**Background**

A finishing contractor fits out new flats and offices and runs its own machines. Filling and painting the walls is slow, dusty work on scaffolds. The contractor wants a mobile wall spraying robot for putty and latex paint. It pays for every repair and every lost shift itself. It expects to need about 100 machines a year.

**Goals**

- Spray walls from 0.3 m to 3.3 m above the floor.
- Work along a wall strip by strip without turning round between strips.
- Carry at least 50 litres of material, up to 90 kg of putty.
- Work 4 hours on a charge at an average of 1.7 kW, from the contractor's 48 V chargers.
- Bear 5 kg of hose pull and recoil at the nozzle, besides the spraying tool's own weight.
- Let the crew open and wash the material container daily without tools.
- Let a technician change the battery with the material container and paint circuit left in place.
- Let the crew tow a machine clear when its battery is flat.

**Constraints**

- Pass a clear opening 950 mm wide and 2,100 mm high when ready to travel.
- Weigh no more than 800 kg with the container empty, for site lifts.
- Climb and hold on site ramps of 10 %, loaded.
- The spraying tool mounts on ISO 9409-1-40-4-M6, which the contractor's other tools share.
- Electrical equipment to IP54, in mist, dust and wash water, indoors.
- People work nearby: protective stop to ISO 13849, PL d.
- Works cost below 40,000 euros each at 100 a year. Processes and suppliers are open.

The designer's answer:

**What the wall and the site ask for**

I budget 650 kg dry but expect nearer 725 kg, so I size with that. With 90 kg of putty the floor carries 815 × 9.81 = 8.0 kN. The chassis has no springs, and on a bad floor a diagonal pair of wheels can carry nearly all of it: 4.0 kN each. At the nozzle I count 5 kg of pull and a head of under 4 kg.

**Reaching 3.3 m through a 2.1 m door**

A single fixed mast as tall as the door allows would bring the arm's platform to about 2.05 m. An arm of 1.1 m would then reach 3.3 m only at full stretch, straight up, where it can no longer follow a strip. An arm without a lift would need about 2 m of reach. Head and pull alone would then load its shoulder with 9 × 9.81 × 2.25 = 199 N m, before the links' weight.

So the lift has two stages of 725 mm each. A column rises on a mast, and a carriage rises as far again on the column. The shoulder axis travels from 1.16 to 2.61 m, and an arm of 480 + 630 mm does the rest. The roof stays at 1,750 mm and the paint hose arches to about 1,890 mm.

**Moving sideways along a wall**

Two driven wheels with castors would have to turn the machine for every strip. Rollers on mecanum wheels would pick up putty. I choose four driven wheels, each steered ±135°.

- **Drive.** A 1.27 N m servo on a 40:1 hub gives 45 N m. The ramp with 2 % rolling drag needs 0.96 kN, or 24 N m per wheel. If only a diagonal pair grips, that becomes 48 N m, which is above the continuous rating but below the 110 N m peak.
- **Hubs.** On a diagonal pair each hub carries 4.0 kN, and I count a jolt over a sill as the same again, 8.0 kN in all. A 4 kN hub could break there and tip the machine onto someone, so I take hubs rated for 10 kN.
- **Brakes.** One diagonal pair holds 200 N m per wheel and the other 100. The weaker pair alone holds 2.0 kN against the ramp's 0.8 kN.
- **Steering.** Turning a 76 mm tyre on the spot takes about 0.8 × 4,000 × 0.076 / 4 = 61 N m. The 200 W servo gives 80 N m through 30:1 and a 20-tooth pinion on a fixed 105-tooth ring.

Ring and pinion are hobbed from C45. Forks and carriers are cut and machined from 6061.

**A low steel box with the battery at the back**

A 12 mm base plate and a 10 mm floor plate, joined by 5 mm walls and webs, make a welded box of S235. The slewing seats are milled after welding, since welding would leave them out of true.

The 75 kg battery sits 0.64 m behind the front axle, which gives 470 N m against tipping. The nozzle's 5 kg, 1.4 m ahead of that axle, takes 69 N m. An arm of about 52 kg, taken at half its stretch, takes 300 N m.

Above the floor stands a frame of 30 mm square tube with 2 mm steel panels. At 100 a year the cost aim rules out pressed or moulded bodywork. Laser cutting and bending need no tools of their own, and a dented panel unscrews.

**Screw below, chains above**

One motor moves both stages. A 25 × 5 ball screw lifts the column, and two leaf chains over a sheave in the column's top lift the carriage at twice its speed. A second screw on the column would need its own motor and moving power cables.

The carriage with the arm, about 100 kg, counts twice, and the column weighs about 65 kg: (200 + 65) × 9.81 = 2.6 kN. The 2.4 N m servo through a 48:28 belt gives 2.4 × 1.71 × 2π / 0.005 × 0.9 = 4.6 kN; I rate it at 4.5 kN. A full stroke takes 5 s.

A belt can break, so a 5 N m brake sits on the screw itself, where the load asks for 2 N m. The mast's two beams are 80 × 40 × 8 tube. Rail seats are milled after welding.

**Six joints from three module sizes**

Every joint is a hollow module with frameless motor, strain wave reducer, brake and drive. J1 and J2 share one size, and J4 to J6 another, so the contractor stocks few spares. Needs at full horizontal stretch, with link weights estimated:

- J2: about 235 N m of 265 rated.
- J3: about 108 of 137.
- J4 and J5: about 20 of 28.
- J6: about 5 of 17, as the gun sits 62 mm off its axis.

J1 turns about a vertical axis and carries no weight in torque.

The five housings are sand cast in A356 and milled at their seats. Milling them from solid would waste most of the metal, and dies would not pay at this volume. The forearm is a 65 mm tube of 6061.

Against mist the arm wears a jacket of 43 pieces of coated cloth, cut flat and sewn. Moulded bellows would need a tool for each joint. Five elastic cuffs hold it, and one hook-and-loop seam opens it.

**Paint from trough to tip**

The hopper is folded from 2 mm stainless 304, because the material is wet and the trough is washed daily. Its floor slopes at 45° to a sump. It holds about 56 litres.

The pump, gun, filter manifold and valves are bought. At 22 MPa and 5 l/min the pump delivers 1.8 kW from its 2.2 kW drive.

**Wires inside, paint outside**

Power, bus and the gun's lead run through the hollow joints. The 17 mm paint hose cannot, since the wrist's cable tubes have a bore of 10 mm and the hose needs a bend radius of 100 mm. It runs outside in a conduit, and a bight in the cabinet pays out as the column rises. Two more conduits hang in free loops from the cabinet to the carriage. The wheel drives and the controls sit in two IP66 boxes.

**Building it and opening it again**

Chassis, frame, mast, column, carriage and hopper are welded first, and all but the stainless hopper are coated. Wheel modules go under the chassis. Frame, battery, pump and hopper follow from above. The lift is built aside and lowered in, then come the panels, arm, head and jacket.

For a new battery, the rear hatch, the sill behind it and four screws come off. The pack slides out 5 mm under the hopper.

**Against the brief**

- Height range: met. With the arm upright the nozzle reaches 2,612 + 1,111 − 62 = 3,661 mm. At 0.3 m the wrist is 0.90 m from the shoulder axis, of 1.11 m available, but the hose loop under the gun then clears the floor by only about 30 mm, so it must be tied up higher before release.
- Strips without turning: met by four steered wheels.
- Container: met, 56 litres to the rim and just over 50 below the opening for the return hose.
- Four hours: met with a new battery, 48 × 173 = 8.3 kWh against 6.8. Worn to 80 % of that, it lasts 3.9 hours, so the pack must be replaced sooner, at 6.8 / 8.3 = 82 %. That shortens its service life, so the contractor must say whether it wants a larger pack, and whether its chargers suit the 58 V, 40 A socket.
- 5 kg at the nozzle: to be tested. On estimated weights J2 keeps only 11 % in hand, so the built arm must be weighed with its jacket and hoses.
- Daily wash: met. The level sensor's plug is undone by hand, then strainer and lid come out through the near door.
- Battery change: met.
- Towing: to be tested. A separate 3 Ah battery holds the wheel brakes open for about 50 minutes, but the steering must be turned by hand, against its gearing and about 0.8 × 2,000 × 0.076 / 4 = 30 N m at each standing wheel. The gearing's drag has to be worked out first.
- Opening: met, 856 mm of 950 over the door hinges and about 1,890 mm of 2,100 high.
- Mass: to be tested, about 725 kg expected, of 800 allowed.
- Ramp: met where even, with 24 of 45 N m per wheel and 2.0 kN of braking against 0.8. Where uneven, 48 N m exceeds the continuous rating, so the servos' heating must be worked out and tested, or larger ones fitted.
- Tool mount: met, four M6 on a 40 mm circle with a 50 mm pilot.
- IP54: to be tested. The boxes are IP66, the battery IP65 and the pump IP55, but the cabinet itself only keeps off splashes. The wheel and steering motors, the wheel brakes, the head lamp and some smaller devices have no rating yet and must be bought to IP54.
- PL d: to be tested. Two PL d scanners and a PL e relay cut all drives. No level is given for the drives' STO, so the whole chain has to be calculated.
- Cost: not costed; the parts list has to be priced against the 40,000 euros. Shared modules, flat-cut sheet and cloth, sand castings and a bought pump serve it.

One weak spot remains. The carriage's slots and the lift's running gaps stay open to mist, so they need regular cleaning. That stays open until brush seals are drawn or the contractor agrees to the work.

design.py (build123d, millimetres) builds the pieces and their assembly, and ends with product, the parts list, where each made piece names the folder of its shop programs. Its other words: bodies: what moves as one, the first standing still; joins: how the copies of a body hold; joints: a tree, each at 0 in the pose drawn; stops: copies that meet at the end of a range; couples: gears, screws, belts and cables; rolls: how it runs on the floor; cables: drawn only; order: each copy with the way it comes from, and how far; show: about six seconds of the product at work; along: threaded on before the wire is fixed; slings: cloth or cord fast to two bodies; carries: the load of its use; yearly: how many are made in a year; spec: the ratings, loads, sizes and flows of such a product; drives: what moves each axis; tools: tool points with their payload. Part 1 of 7:

FILE: design.py
"""Mobile wall spraying robot: four steered wheels, a two-stage lift and a jacketed six-axis arm with an airless gun."""

import math
from contextlib import contextmanager
from dataclasses import dataclass
from functools import cache

from build123d import *


def polar(radius, degrees):
    return radius * math.cos(math.radians(degrees)), radius * math.sin(math.radians(degrees))


def circle_of(pcd, count, start=0):
    return [polar(pcd / 2, start + 360 * k / count) for k in range(count)]


def grid(us, vs):
    return [(u, v) for u in us for v in vs]


def around(centre, spots):
    return [(centre[0] + u, centre[1] + v) for u, v in spots]


def both(size, middle=0):
    return middle - size, middle + size

# ---- Standard parts ----
PITCH = {3: 0.5, 4: 0.7, 5: 0.8, 6: 1, 8: 1.25, 10: 1.5, 12: 1.75}
CLEAR = {3: 3.4, 4: 4.5, 5: 5.5, 6: 6.6, 8: 9, 10: 11, 12: 13.5}  # ISO 273, medium
CAP_HEAD = {3: (5.5, 2.5), 4: (7, 3), 5: (8.5, 4), 6: (10, 5), 8: (13, 6), 10: (16, 8), 12: (18, 10)}  # ISO 4762: head, key
BUTTON_HEAD = {3: (5.7, 1.65, 2), 4: (7.6, 2.2, 2.5), 5: (9.5, 2.75, 3), 6: (10.5, 3.3, 4)}  # ISO 7380: head, height, key
SUNK_HEAD = {5: (11.2, 3), 6: (13.44, 4)}  # ISO 10642: head, key
NUT = {4: (7, 3.2), 5: (8, 4.7), 6: (10, 5.2), 10: (16, 8.4)}  # ISO 4032: flats, height
LEAD_IN = 0.5  # chamfer on spigots and bores
TOOLING_D = 7  # holes by which a weldment is held on the mill
WASHER = (6.4, 12, 1.6)  # ISO 7089 M6
DOWELS, DOWEL_PLAY = {6: 16, 8: 20}, 0.02  # ISO 8734: length by diameter; play in the piece that is put over it
GROMMETS = {  # hole: bore, wall
    10: (6, 5), 13: (8, 2), 14: (9, 5), 18: (13, 2), 20: (13, 10), 24: (18, 2), 32: (24, 15), 36: (27, 10), 44: (38, 2), 60: (52, 10), 80: (72, 5),
}
RIVET_HOLE, RIVET_HEAD, RIVET_SET, RIVET_THREAD = 7, (7.9, 0.6), 9.8, 5.5  # blind rivet nut M5 with a reduced head

# ---- Chassis ----
HALF_LONG, HALF_WIDE = 480, 420  # the far side mirrors the near one
BASE_Z, BUMPER_Z, FLOOR_Z = (258, 270), (270, 300), (412, 422)
BUMPER_WIDE, BUMPER_WALL, BAR_THICK, EYE_Y = 80, 3, 25, 398
FLOOR_LIP = 20  # the floor stands out at both ends
WALL, WALL_X, WALL_Y, WALL_CORNER = 5, 412, 339, 80
WEB_X, WEB_HOLES, WEB_HOLE_D = (-196, 10), (-270, 0, 270), 80
BASE_WINDOWS = (((-385, -220), 155), ((-170, -15), 325), ((40, 385), 155))
FLOOR_WINDOWS = (((-420, -255), (-230, 230)), ((40, 112), (-120, 120)))  # shut by the battery, and under the lift well
CABLE_DROPS, CABLE_DROP_D, SENSOR_DROPS, SENSOR_DROP_D = grid((196,), (-250, 280)), 60, grid((-340, 390), (-368,)), 20
RANGER_X, RANGER_Z, RANGER_SCREWS = (-290, 368), 364, ((-19, -10), (19, 10))
WALL_SLOT, WALL_HOLE, WALL_HOLE_D = ((-88, -36), (364, 380)), (45, 362), 10
SCANNER_AT, SCANNER_D, SCANNER_SCREWS = (-424, -368), 98, ((-14, 0), (28, 0))
LINE_LASER_AT, LINE_LASER_SCREWS = (444, -368), ((-22, 0), (-6, 0))

# ---- Wheel modules: the axle along y, the motor at +y ----
WHEELBASE = 610
TRACK = 550  # with the wheels straight, nothing stands outside the bumper
TYRE_D, TYRE_WIDE, TYRE_BAND, RIM_D, RIM_WIDE, TREAD_COUNT, TREAD_DEEP = 200, 76, 3, 150, 72, 16, 4
NARROW_TYRE, NARROW_RIM = 60, 56  # on the two modules with a gearmotor
MODULE, RING_TEETH, PINION_TEETH, BACKLASH = 2, 105, 20, 0.1
MESH = MODULE * (RING_TEETH + PINION_TEETH) / 2
# Slewing bearing
SLEW_D = 80  # bore
SLEW_OD = 165  # outer diameter
SLEW_B = 22  # width
SLEW_PITCH = 124  # rollers' circle
SLEW_ROLLER = 8.8  # roller diameter
SLEW_N = 10  # holes in each ring
SLEW_PCI = 97  # inner ring's holes' circle
SLEW_TH = 5  # inner ring's thread, right through
SLEW_PCO = 148  # outer ring's holes' circle
SLEW_HOLE = 5.5  # outer ring's screw hole
SLEW_HEAD = 9.5  # counterbore diameter
SLEW_SINK = 5.4  # counterbore depth
SLEW_INNER, SLEW_OUTER = circle_of(SLEW_PCI, SLEW_N), circle_of(SLEW_PCO, SLEW_N)
RING_Z, RING_WEB, SLEW_Z, HUB_BORE = (238, 260), 4, 234, 60
SLEW_SEAT_D = 218  # milled in the base plate after welding
BASE_TOOLING = grid((-380, 110, 380), both(175))
CARRIER_D, CARRIER_Z, LOBE_D, LOBE_ANGLE = 230, (216, 231), 76, -45
GUARD_THICK, GUARD_Z, GUARD_SCREWS, GUARD_SEAM = 2, (217, 255), (20, 70), 4
GUARD_BORE = MODULE * (RING_TEETH + 2) + 3  # in the guard's lid, round the ring gear's tips
HOME_X, HOME_DEEP, HOME_Z, HOME_STRAP = (80, 106), 16, (219, 255), 2  # the home switch on the guard's flank
FORK_Y, FORK_R, FORK_BORE, FORK_PCD = (42, 54), 62, 70, 90
CABLE_WAY = (16, 10, 84)  # groove under the carrier: width, depth, reach to each side
WAY_CABLES = ((-3, 7), (4.5, 4))  # in it: x and diameter of a motor's cable and of a brake's
WAY_COVER_SCREWS = grid(both(28), both(37))
BRIDGE_X, BRIDGE_HIGH, BRIDGE_BEVEL = (38, 78), 20, (19, 9)  # the bevel leaves 11 over the tread
BRIDGE_SCREWS, BRIDGE_BOLT = grid((68,), both(28)), (50, 9)  # into the carrier; from each fork plate, x and depth under the carrier
AXLE_FLANGE, MOTOR_FLANGE_D, BRAKE_D, BRAKE_LONG, BRAKE_COVER = 8, 120, 76, 40, (104, 80, 62)
BRAKE_NOTCH = (6, 7)  # for the lead, in the mouth of the brake's cover: width, depth
DRUM_D, DRUM_FLANGE, DRUM_SCREWS, SUN_D, PLANET_HALF = 112, (132, 8), circle_of(122, 6), 36, 10
GEARBOX_D, GEARBOX_LONG, STEER_MOTOR_LONG, GEARBOX_PILOT, GEARBOX_SCREWS = 60, 42, 102, 40, circle_of(52, 4, 45)
PINION_Z, PINION_HUB, PINION_BORE, PINION_KEY = (228, 238, 254), 30, 14, (5, 9.3)
SERVO_SIDE, SERVO_EARS, SERVO_SHAFT, SERVO_HOLES = 80, 11, 19, circle_of(90, 4, 45)
DRIVE_MOTOR_LONG = 80
SPUR_RISE, SPUR_CASE, GEARMOTOR_LONG = 66, 19, 84  # the gearmotor: its axis over the axle, its gear case, and all of it
HUB_RATIO, STEER_RATIO = 40, 30
# Corner: side in x and y, how far the module is turned, its hand, and whether motor and brake stand on the axle or a gearmotor over it
CORNERS = {"rear near": (-1, -1, 127, "left", True), "front near": (1, -1, 58, "right", False), "front far": (1, 1, 127, "left", True),
    "rear far": (-1, 1, 238, "right", False)}

# ---- Cabinet ----
SKIN, TUBE, TUBE_THICK, TUBE_R = 2, 30, 2, 4
TOP_Z, CABINET_X, DECK_Z, BOX_X, BOX_Z, BOX_Y = 1750, -78, 568, 242, 758, 150
DOOR_Z, HINGE_X, GAP = (1205, 1573), -113, 1
POST_Y = HALF_WIDE - SKIN - TUBE / 2
REAR_X, MID_X, FRONT_X = SKIN + TUBE / 2 - HALF_LONG, CABINET_X - SKIN - TUBE / 2, HALF_LONG - SKIN - TUBE / 2
SILL_Z, DECK_RAIL_Z, BOX_RAIL_Z, DOOR_RAIL_Z, HEAD_RAIL_Z, TOP_RAIL_Z = 437, 551, 741, 1190, 1592, 1733  # behind the screws
PLATE_RAIL_Z, NOSE_RAIL_Z, BEARER_X = 1260, 738, 227
MID_SCREWS_Z, SILL_SCREW_X, SKIRT_SCREWS_X = (SILL_Z, 465, 706, 948, DOOR_RAIL_Z), -336, (-66, 197)
FLANGE_SCREWS_Z, BACK_SCREWS_Z, FACE_SCREWS_Z, NOSE_SCREWS_Z = (470, 820, 1160), (1300, 1500, 1700), (600, 800, 1100, 1400, 1700), (470, 700)
CROSS_SCREWS_Y, RAIL_SCREWS_X, DECK_SCREWS_X, HOOD_SCREW_X = (-330, 0, 330), (-400, -244), (-50, BEARER_X), 390
FRAME_BOLTS_X = (-400, -160, -30, 400)
FRAME_BOLTS = grid(FRAME_BOLTS_X, both(POST_Y))
HATCH_BOLTS_Y = both(270)
HATCH_BOLTS = grid((REAR_X,), HATCH_BOLTS_Y)
HINGE_Z, HINGE_SIZE, HINGE_PITCH = (1239, 1539), (52, 46, 4), 24
HANDLE_AT, HANDLE_SIZE, HANDLE_POCKET, HANDLE_SCREWS = (-298, 1525), (110, 26), (74, 20), grid(both(45), (0,))
MAGNET_Z = 1390
BAR_Z, BAR_SIZE = 1683, (156, 25)
COLUMN_GAP, SLOT_X = 134, 124
SLOT_HALF = 136  # of the deck's slot and its well, which the heads of the column covers' screws pass
WELL_SCREWS = grid((SLOT_X + 20,), both(80))
CONDUIT_Z, CONDUIT_Y, LEAD_AT = 1556, (-240, -190), (-200, 1670)
LINTEL_Z, ROOF_NOTCH = 1660, (18, 45)  # the lintel shuts the face over the lowered column; the notch's depth and half width
TIE_LUG, TIE_LUG_AT = (22, 26), (-262, 1300)  # on the near face, for a transport strap; at work the conduits hang free
INTERLOCK_SIZE, INTERLOCK_Z, INTERLOCK_PITCH, INTERLOCK_GAP = (14, 22, 64), 1460, 40, 3  # on each rear post, behind its door
ANTENNA_AT, HOSE_AT, HOSE_ARCH = (-411, -300), (-250, -170), 130
HOSE_D, WHIP_D, HOSE_BEND = 17, 14, 100  # wire-braid hose of 3/8 inch, the 1/4 inch whip at the gun, and the hose's least bend radius
HOSE_SLEEVE_D, HOSE_GUIDE, HOSE_GUIDE_SCREWS = 24, (70, 34), grid(both(27), both(27))
HOSE_LEGS, HOSE_TURN_Z = grid((-160, -112), (-345,)), 1495  # the two ports of the return bend on the near middle post
CONDUIT_D, CONDUIT_BEND = 36, 108
CONDUIT_HOLE, LEAD_HOLE, HOSE_HOLE, RETURN_HOLE = 44, 24, 40, 18
BACK_FAN_AT, PUMP_FAN_AT, FAN_HOLES = (-290, 1640), (345, 646), grid(both(52.5), both(52.5))
REAR_STOP_AT, RESET_AT, RELEASE_AT, ISOLATOR_AT, CHARGE_AT = (-200, 1500), (-200, 1430), (-270, 1430), (260, 775), (140, 775)
FRONT_STOP_AT = (330, 1400)  # on the far face, where no door jamb can strike it

# ---- Supply, pump and hopper ----
BATTERY_X, BATTERY_HALF, BATTERY_HIGH = (-444, -224), 315, 275
BATTERY_BOLTS = grid((-370, -260), both(BATTERY_HALF + 15))
PUMP_AT, PUMP_MOUNT, PUMP_STROKE, PUMP_ROD_Y = (345, 60), (30, 20), 24, -120
INLET_Z, INLET_LONG, INLET_TURN = 56, 75, 215
PUMP_FEET = grid(both(86, PUMP_AT[0]), (PUMP_AT[1] - 170, PUMP_AT[1] + 240))
MANIFOLD_AT = (345, -280)
MANIFOLD_FEET = grid(both(55), both(38))
MANIFOLD_BOLTS = around(MANIFOLD_AT, MANIFOLD_FEET)
SENSOR_HUB_AT, SENSOR_HUB_SCREWS, SENSOR_PORTS = (40, -290), grid(both(92), (0,)), grid(range(-70, 71, 20), both(14))
HOPPER_X, HOPPER_HALF, HOPPER_SHEET, HOPPER_SLOPE = (-442, -204), 356, 2, 45  # 56 litres; paste slides on that slope
SUMP_HALF, SUMP_Z = 60, (702, 758)
HOPPER_FLANGE = 24  # turned in along the top of both long walls
HOPPER_BEARER_Y = POST_Y - TUBE  # inside the side rails, so that the hopper passes between those above it
LID_HALF, LID_SKIRT, LID_GRIP = 366, 14, 25
STRAINER_AT, STRAINER_D, RETURN_AT, LEVEL_AT = (sum(HOPPER_X) / 2, -250), 170, (-312, 1183), (-262, -70)
OUTLET_AT, OUTLET_D, OUTLET_WALL, OUTLET_BEND = (sum(HOPPER_X) / 2, sum(SUMP_Z) / 2), 32, 2, 64
VALVE_X, VALVE_SIDE, VALVE_TAIL, VALVE_DRIVE = -169, 56, 42, 60
SUCTION_D, SUCTION_GRIP, SUCTION_LANE = 42, 30, -224
DRAIN_AT, DRAIN_D, DRAIN_HOLE, DRAIN_TAIL = (-110, -305), 26, 36, (19, 70)

# ---- Electrics, in two sealed boxes ----
BOX_WALL, BOX_LID, BOX_POST, BOX_BOSS = 3, 4, 16, (14, 12)  # corner posts; blind bosses in the floor: diameter, height
ENTRY_PITCH, ENTRY_RIM, ENTRY_PLAY = 15, 10, 0.4  # of the holes in a cable entry
DRIVE_BOX_AT, DRIVE_BOX_SIZE, DRIVE_PITCH, DRIVE_SCREWS = (-18, 282), (360, 200, 150), 38, grid((0,), both(78))
WHEEL_DRIVES = around(DRIVE_BOX_AT, grid([DRIVE_PITCH * (k - 3.5) for k in range(8)], (0,)))  # each corner's wheel, then its steering
FEED_ENTRY_X, DRIVE_ENTRY_Z = -135, 546
CONTROL_BOX_X, CONTROL_BOX_AT, CONTROL_BOX_SIZE = -318, (135, 1497), (500, 400, 155)  # its lid faces the back panel
STRAP_Y, STRAP_WIDE, STRAP_THICK, STRAP_SCREWS_Z = CROSS_SCREWS_Y[1:], 40, 5, both(147, CONTROL_BOX_AT[1])
PANEL_SIZE, PANEL_THICK, PANEL_SCREWS = (460, 360), 4, around(CONTROL_BOX_AT, grid(both(155), both(170)))
PANEL_X = CONTROL_BOX_X - BOX_BOSS[1] - PANEL_THICK
FLOOR_ENTRY_X, FLOOR_ENTRY_Y, WALL_ENTRY_X, WALL_ENTRY_Z = -439, 135, -452, 1462  # the first hole of each
# Devices on the electrics plate: y and z of the middle, width, height and depth
DEVICES = {
    "Computer": ((98, 1605), (170, 110, 55)), "Converter": ((255, 1497), (200, 90, 42)), "Safety relay": ((-50, 1410), (68, 100, 96)),
    "Contactor": ((140, 1385), (64, 64, 80)), "Fuse holder": ((45, 1370), (110, 40, 62)), "Distribution block": ((270, 1385), (150, 66, 65)),
    "Branch fuses": ((45, 1450), (90, 30, 60)), "Release unit": ((-22, 1580), (40, 130, 96)),
}
LIFT_DRIVE_AT, CONTROLLER_AT, CONTROLLER_SIZE = (-65, 1580), (275, 1608), (160, 100)
# The control box's leads and their diameters: in the order of the holes in its floor (two rows) and its near wall, and those that stay inside
FLOOR_LEADS = {
    "battery +": 11, "hub": 7, "lift motor": 8, "lift encoder": 5, "charge +": 6, "battery -": 11, "charge -": 6, "pump -": 8, "pump +": 8,
    "wheels -": 6, "wheels +": 6, "screw brake": 5,
    "near scanner": 5, "far scanner": 5, "pump bus": 5, "pump STO": 4, "wheel STO": 4, "wheel bus": 5, "release": 4, "DUMP": 5, "front stop": 5,
    "far door": 4, "FAN_PUMP": 3, "BAR_FAR": 4,
}
WALL_LEADS = {"near door": 4, "release key": 4, "reset": 5, "rear stop": 5, "arm +": 6, "arm -": 6, "arm logic": 5, "TILT": 4, "GUN": 7,
    "arm STO": 7, "arm bus": 7, "FAN_BACK": 3, "BAR_NEAR": 4, "antenna": 4}
INNER_LEADS = {"main +": 11, "switched +": 11, "branch +": 11, "converter +": 4, "converter -": 4, "lift +": 5, "lift -": 5, "supply": 5,
    "computer supply": 5, "relay supply": 5, "release supply": 4, "release contact": 4, "bus in": 5, "bus out": 5, "coil": 4, "SAFE": 4, "lift STO": 4}
LEADS = FLOOR_LEADS | WALL_LEADS | INNER_LEADS
FEED_LEADS = {"wheels +": -52, "wheels -": -44, "release": 22, "wheel bus": 44, "wheel STO": 53}  # into the drive box; y of their plugs on each drive
WHEEL_LEADS = {(corner, part): d for corner, (*_, outboard) in CORNERS.items()
    for part, d in (("wheel", 7), ("brake", 4), ("steering", 6)) if outboard or part != "brake"}
# Each lead has a terminal of its own, this far from the middle of the device's front and this deep in it
TERMINAL_DEEP = 6
TERMINALS = {
    "Fuse holder": {"battery +": (38, 0), "main +": (-8, 0), "branch +": (-38, 0)},
    "Contactor": {"main +": (16, 0), "switched +": (-16, 0), "coil": (0, 22)},
    "Branch fuses": {"branch +": (0, 0), "charge +": (-30, 0), "converter +": (30, 0)},
    "Distribution block": {"switched +": (45, 16), "pump +": (15, 16), "wheels +": (-15, 16), "arm +": (-45, 16), "lift +": (-60, 16),
        "battery -": (60, -16), "charge -": (45, -16), "pump -": (30, -16), "wheels -": (0, -16), "arm -": (-30, -16), "lift -": (-45, -16),
        "converter -": (-60, -16)},
    "Converter": {"converter +": (-65, -30), "converter -": (-80, -30),
        **dict(zip(("supply", "computer supply", "relay supply", "release supply", "arm logic"), grid(range(20, 81, 15), (30,))))},
    "Computer": dict(zip(("bus in", "wheel bus", "hub", "computer supply", "arm bus", "antenna"), grid(range(-60, 61, 24), (-42,)))),
    "Safety relay": dict(zip(("near scanner", "far scanner", "front stop", "far door", "pump STO", "wheel STO", "coil", "SAFE", "near door", "reset",
        "rear stop", "relay supply", "release contact", "lift STO", "arm STO"), grid(range(-24, 25, 16), range(-36, 37, 24)))),
    "Release unit": dict(zip(("release", "release contact", "release key", "release supply"), grid((0,), range(-45, 46, 30)))),
}
LIFT_DRIVE_PLUGS = {"lift +": (-4, -48), "lift -": (4, -48), "lift motor": (0, -20), "screw brake": (0, -9), "lift encoder": (0, 16),
    "bus out": (-4, 43), "pump bus": (4, 43), "lift STO": (0, 54)}
CONTROLLER_BUSES, CONTROLLER_INPUTS = ("bus in", "bus out"), ("TILT", "SAFE")
CONTROLLER_OUTPUTS = {"BAR_NEAR": 192, "BAR_FAR": 192, "FAN_BACK": 144, "FAN_PUMP": 144, "LAMP": 29, "GUN": 58, "DUMP": 58}  # ohms of each load
CONTROLLER_STOPPED = ("GUN", "DUMP")  # fed through the safety relay's contacts
CONTROLLER_PLUGS = {  # first pin of each
    "supply": (-72, 26),
    **{name: (12 + 20 * k, -42) for k, name in enumerate(CONTROLLER_BUSES)},
    **{name: (15 * k - 32, 41) for k, name in enumerate(CONTROLLER_OUTPUTS)},
    **{name: (22 * k - 56, -42) for k, name in enumerate(CONTROLLER_INPUTS)},
}
CONTROLLER_HOLES = grid(both(CONTROLLER_SIZE[0] / 2 - 6), both(CONTROLLER_SIZE[1] / 2 - 6))

LIFT_RANGE = (-85, 640)  # of the column; the carriage goes as far again on the column
RAIL_LONG, RAIL_WIDE, RAIL_HIGH, RAIL_PITCH, RAIL_SINK, GUIDE_HIGH = 1180, 23, 22, 60, 9, 40  # size 25
RAIL_HOLES = [20 + RAIL_PITCH * k for k in range(20)]
BLOCK_SIZE, BLOCK_HOLES = (48, 84, 58), grid(both(17.5), both(17.5))
BEAM_WIDE, BEAM_WALL, BEAM_R, SEAT_CUT = 40, 8, 10, 1
MAST_LAND, COLUMN_LAND = 10, 5  # left standing at the end plates, so that the face mill stays clear of them
BLOCK_SEAT, BLOCK_CUT = 50, 2  # the strips under the guide blocks, milled after welding
PLATE = 15
MAST_Y, MAST_DEEP, MAST_SEAT, MAST_Z, MAST_RAIL_Z, MAST_BLOCKS_Z = 100, 80, -106, (437, 1650), 460, (600, 925)
MAST_BACK = MAST_SEAT + SEAT_CUT - MAST_DEEP
FOOT_X, FOOT_HALF, MAST_BOLTS = (-200, 20), 170, grid((-175, -90, -5), both(150))
BRACE_Z, STOP_Z, HEAD_Z, MOTOR_PLATE_Z = (570, 1285), 1320, 1465, 1500
BRACE_X, MOTOR_PLATE, BELT_TAKE_UP = MAST_BACK + 6, 5, (-3, 2)
BELT_GUARD, BELT_GUARD_SCREWS = ((-285, -92), 52, 74, 47), grid((-170, -130), both(66))  # along, half width, over the feet, height
SCREW_X, SCREW_D, SCREW_LEAD, SCREW_THREAD, SCREW_TOP, JOURNAL = -135, 25, 5, 1000, 1462, 20
DRIVE_END, DRIVE_KEY = (17, 53, 78), (5, 10.5)  # diameter, from, to; width, top
NUT_Z, NUT_BODY, NUT_FLANGE, NUT_HOLES = 640, (40, 41), (62, 48, 10), [polar(25.5, a) for a in (90, 135, 225, 270, 315, 45)]
THRUST_BEARING, THRUST_HOLES, FOOT_BEARING, FOOT_HOLES = (20, 47, 14), circle_of(74, 4, 45), (20, 42, 12), circle_of(96, 4, 45)
THRUST_BODY, FOOT_BODY, FOOT_FLANGE, FOOT_BORE, FOOT_FLOAT = 60, 64, (112, 14), 34, 3
# Both bearing housings can shift this far each way. They are shimmed square and tightened with the nut run up to them,
# so that the screw follows the rails, whatever welding has left
ALIGN = 1
BRAKE_END, BRAKE_KEY_Z, SCREW_BRAKE_LONG, BRAKE_SCREWS = 70, -1072, 43, circle_of(62, 3)  # the holding brake on the screw's foot
BELT_PITCH, BELT_WIDE, BELT_CENTRES, PULLEY_TEETH, PULLEY_Z, PULLEY_HIGH, LIFT_MOTOR_LONG = 5, 15, 103.8, (28, 48), 1515, 28, 150
BACK_X = (MAST_SEAT + GUIDE_HIGH - BLOCK_CUT, MAST_SEAT + GUIDE_HIGH + 10)
COLUMN_Y, COLUMN_DEEP, COLUMN_Z, COLUMN_RAIL_Z, COLUMN_BLOCKS_Z, BACK_TOP = 55, 50, (557, 1750), 563, (715, 995), 975
COLUMN_SEAT = BACK_X[1] + COLUMN_DEEP - SEAT_CUT
COVER_X, COVER_HALF, COVER_SCREW_X, COVER_SCREWS_Z, STRIP_HALF = (-76, 58), 130, -22, (579, 679, 1309, 1438, 1470, 1614), 113
SHEAVE_AT, SHEAVE_D, SHEAVE_WIDE, CHAIN_Y = (-36, 1695), 92, 60, 14
BUFFER, FOOT_BUFFERS, STOP_BUFFERS, COLUMN_BUFFERS = (25, 20), grid((4,), both(100)), grid((SCREW_X,), both(43)), grid((39,), both(98))
SHIM = (20.1, 28, 1)  # bore, diameter, thickness; each is picked from 0.2 to 2 thick, to suit the welded column's width
COLUMN_HOSE_AT, COLUMN_HOSE_HOLE, COLUMN_PORT_Z = (-40, 98), 32, 1530
COLUMN_LEAD_AT, COLUMN_LEAD_HOLE, ELBOW_REACH = (-2, 1545), 13, 30
SHEAVE_HOOD, SHEAVE_HOOD_SCREWS = (-92, 1645), grid((-60,), both(20))  # its back and its lower edge
BLIND_HALF, BLIND_CASE, BLIND_BAR = 131, ((-87, -51), (423, 454)), 2  # the roller blind that shuts the mast under the raised column
BLIND_CASE_SCREWS, BLIND_BAR_SCREWS = grid((-38,), both(60)), grid((-36,), both(100))
COLUMN_HEEL = BLIND_CASE[0][1] + 5  # the column's foot begins here, and sinks past the blind's case as the buffers give
PLATFORM_Z, CARRIAGE_Y, CARRIAGE_Z, LUG_Z = 1125, (116, 126), (662, 1090), 700
INNER_X = (COLUMN_SEAT + GUIDE_HIGH - BLOCK_CUT, COLUMN_SEAT + GUIDE_HIGH - BLOCK_CUT + PLATE)
PLATFORM_THICK, PLATFORM_SEAT_D, PLATFORM_BORE = PLATE - SEAT_CUT, 288, 160  # under the arm, where it is faced after welding
BACK_TOOLING, CARRIAGE_TOOLING = grid(both(15), (590, 940)), grid(both(10), (760, 1050))
LEG_X, NOSE_X, UNDER_Z, BEVEL, BELLY = 119, 484, 1050, 30, 4
RIB_Z, RIB, CAP_D, CAP_DEEP, CAP_HOLES = (770, 930), 20, 172, 26, circle_of(186, 4, 45)
JUNCTION_X, JUNCTION_SIZE, JUNCTION_SCREWS = 140, ((-68, 32), 150, 58), grid((0,), both(85))
GLANDS_X, GLAND_Z = (6, -42), 34  # both on the near side, where the conduits have room to turn; the first is on the far side too
PLATFORM_TOOLING = grid(both(18, JUNCTION_X), both(55))
JUNCTION_GLAND, TERMINAL_Y, TERMINAL_Z = (12, 20), (-10, 28), (20, 40)
TILT_ANGLE, TILT_FLAT = 12, 1

# ---- Arm ----
J1_X, J1_SEAT = 340, 1180
SHOULDER_RISE, SHOULDER_SEAT = 122, 76  # J2 above J1's output; its reducer beside J1's axis
UPPER_ARM, UPPER_ARM_SEAT = 480, -2
ELBOW_RISE, ELBOW_OFFSET, ELBOW_SEAT = 79, 45, 125
FOREARM = 630
HAND_RISE, HAND_SEAT, FLANGE_REACH = 58, 55, 90
UPPER_ARM_SLOPE, FOREARM_LEAN = 22, 8
BASE_D, BASE_FLANGE, BASE_BOSS, BASE_RIM_D, BASE_HIGH, BASE_BOLTS = 284, 34, 228, 184, 65, 180
BASE_DOWEL, BASE_DOWELS = 8, grid(both(122), (0,))
BASE_DOWEL_DEEP, BASE_SLOT = 12, 2  # the rear dowel locates the base in a hole; the front one clocks it in a slot, this much longer than wide
CAST_FILLET, ELBOW_DRAFT = 3, 2
SPOT_DEPTH = 1.5  # spot faces under the output screws
BEAM_Z = 36  # the upper arm's middle above its foot
BEAM_ROWS = ((20, 110, 54), (130, 84, 54), (250, 68, 54), (360, 84, 54), (440, 112, 54))  # along, high, wide
NECK_D, NECK_BORE, NECK_BEND, NECK_TURN, NECK_START, NECK_Z = 60, 47, 55, 70, 62, -50  # the wrist's crank
TUBE_D, TUBE_WALL, SPIGOT_LONG, SPIGOT_COLLAR, TUBE_END = 65, 4, 30, 10, 196  # the forearm tube
TUBE_SCREWS, TUBE_SEAT = 6, 57.8  # both ends are bored for their spigots
ROOT_LONG, ROOT_FLOOR, ROOT_SCREWS, ROOT_ROWS = 60, 25, 4, (20, 48)  # the spigot on J4, which bears the whole forearm
TOOL_D = 62
TOOL_PCD, TOOL_PILOT, TOOL_BORE, TOOL_DOWEL = 40, (49.98, 6), 25, 6  # ISO 9409-1-40-4-M6
BUSH_PLAY = 0.03


@dataclass(frozen=True)
class Module:
    """A hollow joint module along z, with the reducer's flange on z = 0 and its output above."""

    flange: tuple  # reducer: diameter, thickness, bolt circle, thread, screw length
    body: tuple  # reducer: diameter, depth below the seat
    output: tuple  # reducer: diameter, height, bolt circle, count, thread, screw length
    shaft: tuple  # reducer's input: diameter, bore, end z, end diameter, bolt circle, thread, screw length
    motor: tuple  # stator: diameter, stack, length over windings, bore, bare rim; rotor's bore
    bearing: tuple
    rotor_bore: float
    brake: tuple  # diameter, thickness, bolt circle, thread
    housing: tuple  # diameter, flange thickness
    tube: tuple  # cable tube: diameter, wall
    barrel: tuple  # the link round it: diameter, wall, seat ring, rear face z
    foot: float  # the next link's wall on the output
    pilot: int  # diameter of the ground spigot on the output, which centres the next link
    pin: int  # diameter and height of the diamond pin in the output's dowel hole, which clocks it
    leads: tuple  # the stator's three: diameter of each, hole in the housing

    @property
    def levels(self):
        """z of the stack's top and bottom, the bearing wall's top and bottom, the brake's back and the drive's board."""
        top = self.shaft[2] - 5
        wall = top - (self.motor[1] + self.motor[2]) / 2 - 2.5
        return top, top - self.motor[1], wall, wall - 9, wall - 9 - self.brake[1], wall - 9 - self.brake[1] - STANDOFF

    @property
    def flange_holes(self):
        return circle_of(self.flange[2], 12, 15)

    @property
    def brake_holes(self):
        return circle_of(min(self.brake[2], self.motor[0] - 12), 3)

    @property
    def output_holes(self):
        return circle_of(self.output[2], self.output[3], 180 / self.output[3])

    @property
    def pin_hole(self):
        """Between two screws, on their circle."""
        return [(-self.output[2] / 2, 0)]

    @property
    def lead_z(self):
        return (self.levels[1] + self.levels[2]) / 2


STANDOFF, BOARD, DRIVE_PARTS = 8, 1.6, 9
MODULES = {
    40: Module(
        flange=(175, 14, 158, 6, 30), body=(140, 40), output=(118, 30, 88, 12, 6, 20), shaft=(55, 46, -49, 64, 55, 4, 35),
        motor=(115, 25, 38, 87, 2.8, 72), bearing=(40, 52, 7), rotor_bore=32, brake=(96, 16, 84, 4),
        housing=(146, 6), tube=(30, 2), barrel=(180, 6, 20, -150), foot=12, pilot=70, pin=6, leads=(3.2, 8),
    ),
    32: Module(
        flange=(147, 11, 132, 5, 25), body=(115, 32.5), output=(97, 25, 72, 12, 5, 16), shaft=(44, 36, -39.5, 54, 45, 4, 25),
        motor=(100, 15, 27, 75, 2.5, 62), bearing=(30, 42, 7), rotor_bore=23, brake=(96, 16, 84, 4),
        housing=(121, 6), tube=(20, 1.5), barrel=(152, 6, 17, -116), foot=10, pilot=56, pin=5, leads=(2.8, 7.5),
    ),
    20: Module(
        flange=(95, 8, 84, 3, 20), body=(74, 25.5), output=(62, 19, 46, 8, 4, 14), shaft=(26, 21, -31.5, 34, 27.5, 3, 20),
        motor=(60, 10, 19, 43, 1.8, 33), bearing=(20, 32, 7), rotor_bore=15, brake=(60, 12, 52, 3),
        housing=(78, 4), tube=(12, 1), barrel=(100, 5, 15, -102), foot=9, pilot=32, pin=4, leads=(2.2, 6),
    ),
}
ROTOR_ENGAGE = 4  # of the screws in the reducer's input
PILOT_HIGH, PILOT_RECESS, PILOT_PLAY = 2.5, 3, 0.03
BRAKE_FLAT = 0.8  # on the rotor shaft, for the brake's torque
BRAKE_SPLINES, SPLINE_PLAY = (6, 4, 1.8), 0.04  # on the brake's hub: count, width, depth
# Covers by the bore that they shut: outside diameter, thread, height of the crown
COVERS = {146: (180, 4, 14), 121: (152, 4, 18), 78: (100, 3, 10), 110: (134, 4, 0), 88: (110, 4, 0), 60: (78, 3, 0)}
COVER_FLANGE, COVER_SPIGOT, COVER_RING, O_CORD, O_GROOVE, SEAL_LEAD = 4, 7, 12, 2, (2.65, 1.6), 0.8
# Each link's drum on the output before it: module, height, window, diameter of the room
DRUMS = {"shoulder": (40, 214, 110, 106), "upper arm": (40, 72, 110, 122), "elbow": (32, 134, 88, 98), "hand": (20, 111, 60, 68)}
SPOT_D = {40: 16, 32: 10, 20: 8}
# Where each link carries the next module, in the link's own frame
SEATS = {
    "shoulder": (40, Plane((0, SHOULDER_SEAT, SHOULDER_RISE), (1, 0, 0), (0, 1, 0)).location),
    "upper arm": (32, Plane((UPPER_ARM, 0, UPPER_ARM_SEAT), (1, 0, 0), (0, 0, -1)).location),
    "elbow": (20, Plane((ELBOW_SEAT, ELBOW_OFFSET, ELBOW_RISE), (0, 1, 0), (1, 0, 0)).location),
    "wrist": (20, Location()),
    "hand": (20, Plane((0, HAND_SEAT, HAND_RISE), (1, 0, 0), (0, 1, 0)).location),
}
WRIST_SIDE = HAND_RISE + MODULES[20].output[1]  # from J5's seat to the forearm's axis
TUBE_LONG = FOREARM - ELBOW_SEAT - MODULES[20].output[1] - SPIGOT_COLLAR - TUBE_END

# ---- Round housing on the shoulder's back, with the arm's shunt regulator in it ----
HOUSING_D, HOUSING_DEEP, HOUSING_WALL, HOUSING_CROWN, HOUSING_AT = 170, 80, 2, 40, (-100, 0, 93)
HOUSING_PLATE, HOUSING_SCREWS, HOUSING_BOSS = 10, 4, 14
HOUSING_BOLTS, HOUSING_LEAD = grid(both(30), both(22, SHOULDER_RISE - HOUSING_AT[2])), (0, -56)
SHUNT_SIZE, SHUNT_Y = (76, 34, 34), -17
SHUNT_SCREWS = grid(both(46), (SHUNT_Y,))

# ---- Spray head ----
HEAD_SHEET, HEAD_WIDE, HEAD_LONG, HEAD_TOP, HEAD_LOW, HEAD_HOLE = 5, 90, 122, 72, -112, 14
GUN_X, GUN_Z, GUN_NOSE = (16, 48, 116), -62, 160  # the coil's back, the body's back and front; the axis
LAMP_X, LAMP_SIZE, LAMP_GLAND = (70, 118), (84, 64), ((80, 0),)
GUN_SCREWS, GUN_INLET, LAMP_SCREWS = grid((86, 108), (0,)), ((58, 0),), grid((94,), both(28))
GUN_PORT, COIL_PLUG, KNOB_D, KNOB_X = ((61, 0),), (20, 44, -16), 18, (-9, -1)  # the transducer's port; the plug's back, front and top
HEAD_BOX, HEAD_BOX_SCREWS = ((HEAD_SHEET, 36), 72, (24, 60)), grid(both(28), (44,))
HEAD_BOX_PORTS, PLUG_LONG = grid(both(18), (32, 51)), 12  # M12 sockets for lamp, coil, transducer and wall sensor
WALL_SENSOR, SENSOR_EARS, SPACER_SPOTS, SPACER_FLATS = ((75, 116), 60, (-34, -6)), (88, 4), grid(both(36), (-20,)), 10
FILTER_X, FILTER_HIGH, GUN_VALVE_X, GUN_VALVE_Z, LEVER_LONG = (20, 74), 50, (84, 116), -140, 48

# ---- Jacket: one cover from the base to the tool flange, sewn from flat coated cloth ----
# Seams are butted, zigzag-stitched and taped. One seam along the far side is hook and loop, so that the jacket comes off, and the cloth
# that the joints take up lies in its folds; neither is drawn
CLOTH, STRAP, WEBBING_WIDE = 1, 1.2, 8


@dataclass(frozen=True)
class Bag:
    """The cloth over one joint as it hangs: gores side by side round an axis through the joint, each curved one way only."""

    lean: tuple  # of that axis from plumb: forward, and to the near side
    start: float  # the first station on it
    step: float
    gores: dict  # the way that each gore faces: how far from the axis its spline's pole lies at each station


BAGS = {
    "shoulder": Bag((23, -11), -210, 18, {
        -10: (237, 220, 211, 221, 203, 203, 190, 200, 200, 202, 167, 133, 136, 139, 148, 143, 128, 132, 157, 168, 179, 199, 217, 236, 254, 273, 292, 310, 328),
        45: (234, 234, 225, 223, 220, 198, 200, 194, 126, 129, 163, 172, 172, 182, 196, 202, 200, 194, 205, 224, 229, 241, 252, 262, 272, 283, 294, 304, 314),
        100: (145, 156, 144, 137, 126, 124, 107, 103, 107, 147, 205, 203, 205, 207, 195, 197, 183, 172, 176, 153, 152, 128, 120, 114, 107, 101, 94, 87, 81),
        165: (67, 64, 53, 49, 63, 75, 83, 102, 103, 106, 118, 136, 121, 115, 114, 111, 115, 104, 88, 44, 6, -18, -43, -50, -73, -107, -125, -143, -162),
        205: (54, 43, 39, 32, 68, 82, 111, 118, 112, 121, 122, 124, 116, 112, 104, 113, 67, 33, -8, -38, -74, -101, -121, -115, -148, -169, -182, -199, -213),
        255: (63, 68, 72, 91, 90, 97, 109, 111, 123, 117, 128, 140, 127, 132, 130, 126, 112, 105, 43, 15, -52, -83, -114, -112, -114, -115, -117, -118, -119),
        300: (138, 144, 145, 142, 143, 145, 140, 132, 134, 138, 145, 144, 140, 155, 140, 149, 136, 113, 94, 58, 22, 22, 37, 47, 61, 72, 85, 97, 109),
    }),
    "elbow": Bag((115, 8), -232, 16, {
        5: (319, 302, 285, 268, 251, 233, 218, 196, 188, 190, 191, 180, 170, 172, 129, 130, 149, 165, 157, 172, 182, 217, 245, 267, 267, 296, 335, 344),
        70: (227, 223, 220, 215, 213, 207, 207, 196, 207, 233, 239, 255, 260, 255, 254, 256, 234, 244, 195, 158, 135, 110, 114, 132, 152, 146, 157, 177),
        130: (0, 13, 25, 39, 49, 89, 128, 151, 199, 194, 211, 218, 222, 224, 225, 217, 219, 200, 172, 155, 98, 78, 32, -2, -6, -30, -53, -52),
        185: (-159, -142, -123, -109, -84, -24, 6, 30, 48, 50, 45, 69, 69, 69, 71, 74, 69, 68, 38, 43, 38, 21, -7, -30, -55, -97, -102, -144),
        225: (-181, -173, -158, -153, -130, -91, -59, -52, 3, 20, 53, 56, 78, 80, 83, 84, 81, 72, 71, 56, 47, 14, 3, -23, -36, -66, -86, -88),
        270: (-78, -81, -83, -85, -88, -89, -93, -95, -43, 10, 27, 68, 69, 74, 76, 71, 83, 65, 71, 68, 45, 47, 35, 29, 38, 25, 21, 24),
        315: (146, 132, 118, 104, 90, 76, 63, 48, 36, 42, 43, 51, 69, 83, 93, 111, 113, 113, 129, 117, 144, 139, 163, 173, 176, 212, 209, 234),
    }),
    "wrist": Bag((8, -25), -172, 15, {
        0: (34, 47, 35, 39, 53, 57, 52, 75, 77, 73, 75, 69, 71, 74, 41, 46, 32, 38, 8, 5, 20, -3, -13, -18, -23, -28, -33),
        90: (15, 8, 1, -6, -13, -20, -27, -34, -41, -48, -55, -62, -69, -76, -83, -90, -74, -56, -30, -12, -27, -18, -39, -42, -50, -56, -64),
        150: (49, 35, 15, 30, 28, 86, 99, 80, 112, 100, 93, 106, 81, 86, 65, 70, 64, 66, 55, 71, 47, 43, 40, 42, 42, 43, 43),
        195: (37, 77, 90, 135, 155, 180, 182, 206, 201, 215, 201, 198, 196, 183, 154, 166, 166, 143, 111, 96, 91, 98, 105, 111, 117, 124, 130),
        235: (58, 109, 115, 184, 194, 216, 229, 227, 224, 230, 227, 203, 210, 192, 187, 193, 204, 150, 136, 128, 117, 120, 128, 137, 145, 154, 162),
        275: (51, 104, 130, 143, 178, 187, 188, 191, 194, 186, 201, 192, 191, 168, 190, 177, 164, 150, 149, 120, 102, 100, 106, 113, 120, 126, 133),
        315: (59, 71, 80, 113, 151, 152, 156, 164, 160, 159, 134, 115, 127, 131, 115, 126, 122, 107, 98, 71, 77, 51, 51, 54, 55, 57, 58),
    }),
}
CROSS_SEAM_Y = 105  # where the gores are pieced, between the two links of J2 and of J3
SHOULDER_HEM = ((-200, -18), (75, -18), (160, -48), (240, -48))  # from J1's output: it clears the base, and droops in front
ELBOW_HEM, WRIST_BOTTOM, WRIST_ARMHOLE = 24, -60, 82  # beyond J4's output; from J5's axis; round the hand's foot
CUFF_WIDE, GATHER, GATHER_PITCH = 15, 2, 11  # shirred elastic: how far its gathers stand out, and apart
ARM_CUFF_X, ARM_CUFF, COLLAR, COLLAR_THICK, COLLAR_SHIFT = (256, 279), (64, 43), (51, 32), 20, 3  # on the upper arm
WRIST_CUFF_AT, WRIST_CUFF_R, WRIST_CUFF_SHIFT, RING_CUFF_R = 281, 47, (3, -3), 45
CUFF_RING_D, CUFF_RING_FLANGE, KEY_HOLE = 78, 2, 11  # on the reducers of J4 and J6, where it carries a cuff
FOREARM_GIRTH = (41, 42, 41, 38, 41, 42, 42, 41, 37, 41, 43, 42, 41, 41, 38, 42, 42, 41, 39, 41)  # the sleeve's poles, evenly round the tube
HAND_SLEEVE_X = (-68, 70)  # along J6, from J5's axis
HAND_GIRTH = ((-62, 45), (-52, 44), (-42, 54), (-30, 50), (-18, 59), (-4, 53), (10, 59), (24, 51), (38, 55), (52, 46), (66, 47), (63, 28), (70, 14),
    (62, 0))  # the poles of its upper half

HOLDER_X, HOLDER_RISE, HOLDER_TURN, HOLDER_POST = 294, 124, -38, 16  # the post that carries the two conduits on the upper arm
HOLDER_BORE, HOLDER_PITCH, HOLDER_WIDE, HOLDER_HOLE = 37, 36, 28, 28
HOLDER_BOSS, HOLDER_STUD = (24, 52), (8, 12)  # on the casting: diameter, height over the arm's middle; thread, length
CUFF_LOOP, CUFF_LOOP_BORE = ((52, 171), (42, 206)), 42  # the two conduits where they pass the forearm's cuff

# ======== Features ========
ADD, CUT = Mode.ADD, Mode.SUBTRACT
CENTRE = ((0, 0),)
FLIP = Rot(180, 0, 0)
TOWARD = {"+z": Rot(0, 0, 0), "-z": FLIP, "+x": Rot(0, 90, 0), "-x": Rot(0, -90, 0), "+y": Rot(-90, 0, 0), "-y": Rot(90, 0, 0)}


def point(axis, level, spot):
    """A point at that level along the axis; the spot holds the other two coordinates in the order x, y, z."""
    u, v = spot
    return {"x": (level, u, v), "y": (u, level, v), "z": (u, v, level)}[axis]


def frame(origin, x_dir, z_dir):
    return Plane(origin, x_dir, z_dir).location


def block(xs, ys, zs, mode=ADD):
    with Locations((sum(xs) / 2, sum(ys) / 2, sum(zs) / 2)):
        Box(abs(xs[1] - xs[0]), abs(ys[1] - ys[0]), abs(zs[1] - zs[0]), mode=mode)


def rods(d, span, spots=CENTRE, axis="z", at=Location(), mode=ADD):
    with Locations(*[at * Pos(point(axis, sum(span) / 2, spot)) * TOWARD["+" + axis] for spot in spots]):
        Cylinder(d / 2, abs(span[1] - span[0]), mode=mode)


def holes(d, span, spots=CENTRE, axis="z", at=Location()):
    """Plain holes; a tapped hole is drawn at its thread's diameter."""
    rods(d, span, spots, axis, at, CUT)


def sinks(thread, level, spots, way="+z"):
    """Countersinks for ISO 10642 heads, in a face at that level which looks that way."""
    head = SUNK_HEAD[thread][0] / 2
    with Locations(*[Pos(point(way[1], level, spot)) * TOWARD[way] for spot in spots]):
        Cone(thread / 2, head, head - thread / 2, align=(Align.CENTER, Align.CENTER, Align.MAX), mode=CUT)

def outline(corners, plane=Plane.XY):
    """A sketch through corners (u, v), or (u, v, radius) where they are rounded."""
    with BuildSketch() as sketch:
        Polygon(*[c[:2] for c in corners], align=None)
        for u, v, radius in (c for c in corners if len(c) > 2):
            fillet(sketch.vertices().sort_by_distance((u, v, 0))[0], radius)
    return plane * sketch.sketch


def rectangle(us, vs, radius=0):
    return [(u, v, radius) if radius else (u, v) for u, v in ((us[0], vs[0]), (us[1], vs[0]), (us[1], vs[1]), (us[0], vs[1]))]


def prism(corners, span, axis="z", mode=ADD):
    plane = {"x": Plane.YZ.offset(span[0]), "y": Plane.XZ.offset(-span[0]), "z": Plane.XY.offset(span[0])}[axis]
    extrude(outline(corners, plane), span[1] - span[0], dir=point(axis, 1, (0, 0)), mode=mode)


def turned(profile, at=Location(), mode=ADD):
    """Revolves a profile of (radius, z) about the z axis of that frame."""
    revolve(outline(profile, Plane(at * Plane.XZ.location)), Axis(at), mode=mode)


def stepped(outer, inner=(), lead=LEAD_IN):
    """The profile of a turned piece from steps (diameter, z from, z to), with a lead-in on each outside corner."""
    line = [(d / 2, z) for d, *zs in outer for z in zs]
    line += [(d / 2, z) for d, *zs in reversed(inner) for z in reversed(zs)] if inner else [(0, outer[-1][2]), (0, outer[0][1])]
    profile = []
    for before, corner, after in zip(line[-1:] + line, line, line[1:] + line[:1]):
        a, b = Vector(before) - Vector(corner), Vector(after) - Vector(corner)
        if lead and corner[0] > 0 and a.cross(b).Z < 0 and not a.dot(b) and min(a.length, b.length) > 2.4 * lead:
            profile += [tuple(Vector(corner) + side.normalized() * lead)[:2] for side in (a, b)]
        else:
            profile.append(corner)
    return profile


def folded(path, thick, span, axis, radius=None):
    """Bent sheet: one face follows the path, the metal lies to its left, and each corner is a bend of that inner radius."""
    radius = radius or thick
    points = [Vector(p) for p in path]
    ways = [(b - a).normalized() for a, b in zip(points, points[1:])]
    lefts = [Vector(-w.Y, w.X) for w in ways]
    near, far = [path[0]], [tuple(points[0] + lefts[0] * thick)[:2]]
    for p, corner, a, b, m, n in zip(points[1:], path[1:], ways, ways[1:], lefts, lefts[1:]):
        inward = a.cross(b).Z > 0
        near.append((*corner, radius + thick * inward))
        far.append((*tuple(p + (m + n) * (thick / (1 + m.dot(n))))[:2], radius + thick * (not inward)))
    prism([*near, path[-1], tuple(points[-1] + lefts[-1] * thick)[:2], *reversed(far)], span, axis)


def hexagon(flats, span, mode=ADD):
    prism(circle_of(flats / math.cos(math.radians(30)), 6), span, mode=mode)


def bevelled_square(side, bevel):
    a, b = side / 2, side / 2 - bevel
    return [(a, b), (b, a), (-b, a), (-a, b), (-a, -b), (-b, -a), (b, -a), (a, -b)]


# ======== Standard parts ========
@cache
def make_cap_screw(d, length):
    head, key = CAP_HEAD[d]
    with BuildPart() as screw:
        turned([(0, -length), (0.38 * d, -length), (d / 2, 0.12 * d - length), (d / 2, 0), (head / 2, 0), (head / 2, 0.9 * d),
            (head / 2 - 0.1 * d, d), (0, d)])
        hexagon(key, (0.45 * d, d), CUT)
    return screw.part


@cache
def make_button_screw(d, length):
    head, high, key = BUTTON_HEAD[d]
    with BuildPart() as screw:
        turned([(0, -length), (0.38 * d, -length), (d / 2, 0.12 * d - length), (d / 2, 0), (head / 2, 0), (head / 2, 0.15 * high),
            (0.38 * head, 0.65 * high), (0.22 * head, high), (0, high)])
        hexagon(key, (0.4 * high, high), CUT)
    return screw.part


@cache
def make_sunk_screw(d, length):
    head, key = SUNK_HEAD[d]
    with BuildPart() as screw:
        turned([(0, -length), (0.38 * d, -length), (d / 2, 0.12 * d - length), (d / 2, (d - head) / 2), (head / 2, 0), (0, 0)])
        hexagon(key, (-0.4 * d, 0), CUT)
    return screw.part


@cache
def make_set_screw(d, length):
    with BuildPart() as screw:
        turned([(0, -length), (0.38 * d, -length), (d / 2, 0.12 * d - length), (d / 2, 0), (0, 0)])
        hexagon(d / 2, (-0.45 * d, 0), CUT)
    return screw.part


@cache
def make_nut(d):
    flats, high = NUT[d]
    with BuildPart() as nut:
        hexagon(flats, (0, high))
        holes(d, (0, high))
    return nut.part


@cache
def make_washer():
    bore, d, thick = WASHER
    with BuildPart() as washer:
        rods(d, (0, thick))
        holes(bore, (0, thick))
    return washer.part


@cache
def make_dowel(d):
    with BuildPart() as pin:
        turned(stepped([(d, 0, DOWELS[d])]))
    return pin.part


@cache
def make_rivet_nut():
    """As set, with the top of its head on z = 0; the fold behind the wall is left out."""
    (head, thick), low = RIVET_HEAD, -RIVET_SET
    with BuildPart() as nut:
        turned(stepped([(RIVET_HOLE, low, -thick), (head, -thick, 0)], [(5, low, low + RIVET_THREAD), (5.6, low + RIVET_THREAD, 0)], 0))
    return nut.part


@cache
def make_o_ring(bore, cord):
    with BuildPart() as ring:
        Torus((bore + cord) / 2, cord / 2)
    return ring.part


@cache
def make_grommet(hole):
    """The wall's outside on z = 0."""
    bore, wall = GROMMETS[hole]
    lip = hole + min(4, (hole - bore) // 2)
    with BuildPart() as grommet:
        turned(stepped([(lip, -wall - 2, -wall), (hole, -wall, 0), (lip, 0, 2)], [(bore, -wall - 2, 2)]))
    return grommet.part


@cache
def make_inner_ring(bore, outside, width):
    with BuildPart() as ring:
        turned(stepped([(bore + 0.32 * (outside - bore), 0, width)], [(bore, 0, width)], 0.3))
    return ring.part


@cache
def make_outer_ring(bore, outside, width):
    """With its balls and seals."""
    shoulder = outside - 0.32 * (outside - bore)
    with BuildPart() as ring:
        turned(stepped([(outside, 0, width)], [(shoulder, 0, 0.3), (bore + 0.32 * (outside - bore) + 0.2, 0.3, width - 0.3),
            (shoulder, width - 0.3, width)], 0.3))
    return ring.part


# ======== Chassis ========
def opposite(spots):
    """The spots, and the same again half a turn round the robot's centre."""
    return [*spots, *((-x, -y) for x, y in spots)]


def steering_axes():
    return grid(both(WHEELBASE / 2), both(TRACK / 2))


@cache
def make_base_plate():
    span = (0, BASE_Z[1] - BASE_Z[0])
    with BuildPart() as plate:
        prism(rectangle(both(HALF_LONG), both(HALF_WIDE), 3), span)
        for xs, half in BASE_WINDOWS:
            prism(rectangle(xs, both(half), 30), span, mode=CUT)
        holes(TOOLING_D, span, BASE_TOOLING)
        holes(HUB_BORE, span, steering_axes())
        holes(SLEW_SEAT_D, (0, RING_Z[1] - BASE_Z[0]), steering_axes())
        holes(5, span, [s for centre in steering_axes() for s in around(centre, SLEW_OUTER)])
    return plate.part


@cache
def make_bumper_tube():
    high, half = BUMPER_Z[1] - BUMPER_Z[0], HALF_LONG - BAR_THICK
    with BuildPart() as tube:
        prism(rectangle(both(BUMPER_WIDE / 2), both(high / 2), 4), both(half), "x")
        prism(rectangle(both(BUMPER_WIDE / 2 - BUMPER_WALL), both(high / 2 - BUMPER_WALL), 1), both(half), "x", CUT)
        holes(6, (-BUMPER_WIDE / 2, BUMPER_WALL + 1 - BUMPER_WIDE / 2), [(half - 25, 0)], "y")  # vent
    return tube.part


@cache
def make_bumper_bar():
    with BuildPart() as bar:
        block(both(BAR_THICK / 2), both(HALF_WIDE), both((BUMPER_Z[1] - BUMPER_Z[0]) / 2))
        holes(12, both(BAR_THICK / 2), grid(both(EYE_Y), (0,)), "x")
    return bar.part


@cache
def make_chassis_wall():
    """The near side and the rear, with a cut corner for the scanner."""
    high, low = FLOOR_Z[0] - BASE_Z[1], BASE_Z[1]
    face = (-WALL_Y, WALL - WALL_Y)
    with BuildPart() as wall:
        folded([(-WALL_X, WALL_Y), (-WALL_X, WALL_CORNER - WALL_Y), (WALL_CORNER - WALL_X, -WALL_Y), (WALL_X - WALL, -WALL_Y)], WALL, (0, high), "z")
        holes(4, face, [s for x in RANGER_X for s in around((x, RANGER_Z - low), RANGER_SCREWS)], "y")
        prism(rectangle(WALL_SLOT[0], [z - low for z in WALL_SLOT[1]], 3), face, "y", CUT)
        holes(WALL_HOLE_D, face, [(WALL_HOLE[0], WALL_HOLE[1] - low)], "y")
    return wall.part


@cache
def make_slot_grommet():
    """In the chassis wall, whose outside is on z = 0."""
    long, wide = (b - a for a, b in WALL_SLOT)
    with BuildPart() as grommet:
        for more, span, mode in ((0, (-WALL, 0), ADD), (1, (-WALL - 2, -WALL), ADD), (1, (0, 2), ADD), (-2, (-WALL - 2, 2), CUT)):
            prism(rectangle(both(long / 2 + more), both(wide / 2 + more), 3 + more), span, mode=mode)
    return grommet.part


@cache
def make_chassis_web():
    high = FLOOR_Z[0] - BASE_Z[1]
    with BuildPart() as web:
        block(both(WALL / 2), both(WALL_Y - WALL), (0, high))
        holes(WEB_HOLE_D, both(WALL / 2), grid(WEB_HOLES, (high / 2,)), "x")
    return web.part


@cache
def make_floor_plate():
    span = (0, FLOOR_Z[1] - FLOOR_Z[0])
    with BuildPart() as plate:
        prism(rectangle(both(HALF_LONG + FLOOR_LIP), both(HALF_WIDE), 12), span)
        for xs, ys in FLOOR_WINDOWS:
            prism(rectangle(xs, ys, 25), span, mode=CUT)
        holes(CABLE_DROP_D, span, CABLE_DROPS)
        holes(SENSOR_DROP_D, span, opposite(SENSOR_DROPS))
        holes(FOOT_FLANGE[0] + 4 * ALIGN, span, [(SCREW_X, 0)])
        holes(DRAIN_HOLE, span, [DRAIN_AT])
        holes(5, span, WELL_SCREWS)
        holes(10, span, MAST_BOLTS)
        holes(8, span, FRAME_BOLTS + HATCH_BOLTS + BATTERY_BOLTS + PUMP_FEET + MANIFOLD_BOLTS)
        holes(4, span, [s for centre in WHEEL_DRIVES for s in around(centre, DRIVE_SCREWS)] + around(SENSOR_HUB_AT, SENSOR_HUB_SCREWS))
        holes(CLEAR[5], span, opposite(around(SCANNER_AT, SCANNER_SCREWS) + around(LINE_LASER_AT, LINE_LASER_SCREWS)))
    return plate.part


@cache
def make_towing_eye():
    """DIN 580 M12."""
    with BuildPart() as eye:
        turned([(0, -20.5), (5, -20.5), (6, -19.5), (6, 0), (15, 0), (15, 4), (10, 10), (0, 10)])
        with Locations(Pos(0, 0, 26.2) * Rot(0, 90, 0)):
            Torus(21, 5.8)
    return eye.part


@cache
def make_scanner_body():
    with BuildPart() as body:
        turned(stepped([(SCANNER_D, -60, 0)], lead=3))
        block((20, 62), both(22), (-40, -8))  # connector block
        holes(5, (-12, 0), SCANNER_SCREWS)
    return body.part


@cache
def make_scanner_window():
    with BuildPart() as window_cone:
        turned([(0, -60), (38, -60), (46, -94), (46, -104, 4), (0, -104)])
    return window_cone.part


@cache
def make_range_laser():
    """Its back on z = 0."""
    with BuildPart() as case:
        prism(rectangle(both(27), both(17), 3), (0, 22))
        rods(10, (27, 50), [(0, 11)], "x")  # plug
        holes(CLEAR[4], (0, 22), RANGER_SCREWS)
    return case.part


@cache
def make_laser_window():
    with BuildPart() as pane:
        with BuildSketch(Plane.XY.offset(22)):
            with Locations((-17, 4), (17, -4)):
                Circle(6)
            Rectangle(35, 2, rotation=-13)
        extrude(amount=1.5)
    return pane.part


@cache
def make_line_laser():
    with BuildPart() as case:
        block((-30, 30), both(16), (-22, 0))
        prism(rectangle((-6, 28), (-62, -22), 4), both(14), "y")
        rods(20, (-30, -6), [(0, -36)], "x")
        rods(14, (28, 32), [(0, -46)], "x")
        holes(5, (-12, 0), LINE_LASER_SCREWS)
    return case.part


# ======== Wheel modules ========
def gear(teeth, span):
    """Involute teeth of 20 degrees, the first on +x."""
    pitch = MODULE * teeth / 2
    base, root, tip = pitch * math.cos(math.radians(20)), pitch - 1.25 * MODULE, pitch + MODULE
    involute = lambda r: math.degrees(math.tan(a := math.acos(base / r)) - a)
    half = lambda r: 90 / teeth - math.degrees(BACKLASH / 2 / pitch) + involute(pitch) - involute(max(r, base))
    start = max(base, root)
    radii = (start, (start + tip) / 2, tip)
    with BuildSketch() as face:
        with BuildLine():
            for k in range(teeth):
                a = 360 * k / teeth
                ThreePointArc(*[polar(r, a - half(r)) for r in radii])
                Line(polar(tip, a - half(tip)), polar(tip, a + half(tip)))
                ThreePointArc(*[polar(r, a + half(r)) for r in reversed(radii)])
                gap = (a + half(start), a + 360 / teeth - half(start))
                Polyline(*dict.fromkeys([polar(start, gap[0]), polar(root, gap[0]), polar(root, gap[1]), polar(start, gap[1])]))
        make_face()
    extrude(Plane.XY.offset(span[0]) * face.sketch, span[1] - span[0], dir=(0, 0, 1))


def ring_gear_bores():
    web = RING_Z[1] - RING_WEB
    return [(SLEW_OD + 0.03, RING_Z[0], web), (SLEW_PITCH + 6, web, RING_Z[1])]


@cache
def make_ring_gear():
    with BuildPart() as ring:
        gear(RING_TEETH, RING_Z)
        for d, *span in ring_gear_bores():
            holes(d, span)
        holes(CLEAR[5], RING_Z, SLEW_OUTER)
    return ring.part


@cache
def make_slew_outer_ring():
    p, h, c = SLEW_PITCH / 2, SLEW_ROLLER * 0.707, SLEW_B / 2
    with BuildPart() as ring:
        with BuildSketch(Plane.XZ):
            with BuildLine():  # the V is the rollers' track
                Polyline((p + 0.25, 0), (SLEW_OD / 2, 0), (SLEW_OD / 2, SLEW_B), (p + 0.25, SLEW_B), (p + 0.25, c + h), (p + 0.25 + h, c),
                    (p + 0.25, c - h), close=True)
            make_face()
        revolve(axis=Axis.Z)
        chamfer(ring.edges().filter_by(GeomType.CIRCLE).group_by(SortBy.RADIUS)[-1], SLEW_B * 0.05)
        with Locations((0, 0, SLEW_B)):
            with PolarLocations(SLEW_PCO / 2, SLEW_N):
                CounterBoreHole(SLEW_HOLE / 2, SLEW_HEAD / 2, SLEW_SINK)
    return ring.part


@cache
def make_slew_inner_ring():
    p, h, c = SLEW_PITCH / 2, SLEW_ROLLER * 0.707, SLEW_B / 2
    with BuildPart() as ring:
        with BuildSketch(Plane.XZ):
            with BuildLine():  # the row of crossed rollers is drawn as one ridge on this ring
                Polyline((SLEW_D / 2, 0), (p - 0.25, 0), (p - 0.25, c - h), (p, c - h), (p + h, c), (p, c + h), (p - 0.25, c + h), (p - 0.25, SLEW_B),
                    (SLEW_D / 2, SLEW_B), close=True)
            make_face()
        revolve(axis=Axis.Z)
        chamfer(ring.edges().filter_by(GeomType.CIRCLE).group_by(SortBy.RADIUS)[0], SLEW_B * 0.05)
        with PolarLocations(SLEW_PCI / 2, SLEW_N):
            Cylinder(SLEW_TH / 2, 2 * SLEW_B, mode=Mode.SUBTRACT)  # tapped through
    return ring.part


@cache
def make_steering_hub():
    pilot, low, top = SLEW_D - 0.05, CARRIER_Z[1] - 6, SLEW_Z + 6
    with BuildPart() as hub:
        turned(stepped([(pilot, low, CARRIER_Z[1]), (SLEW_PITCH - 8, CARRIER_Z[1], SLEW_Z), (pilot, SLEW_Z, top)], [(HUB_BORE, low, top)]))
        holes(CLEAR[5], (low, top), SLEW_INNER)
    return hub.part


FLANK_LEAN = math.degrees(math.acos((CARRIER_D - LOBE_D) / 2 / MESH))  # from the lobe to where the carrier's straight flanks begin
GUARD_SCREW_Z = sum(CARRIER_Z) / 2
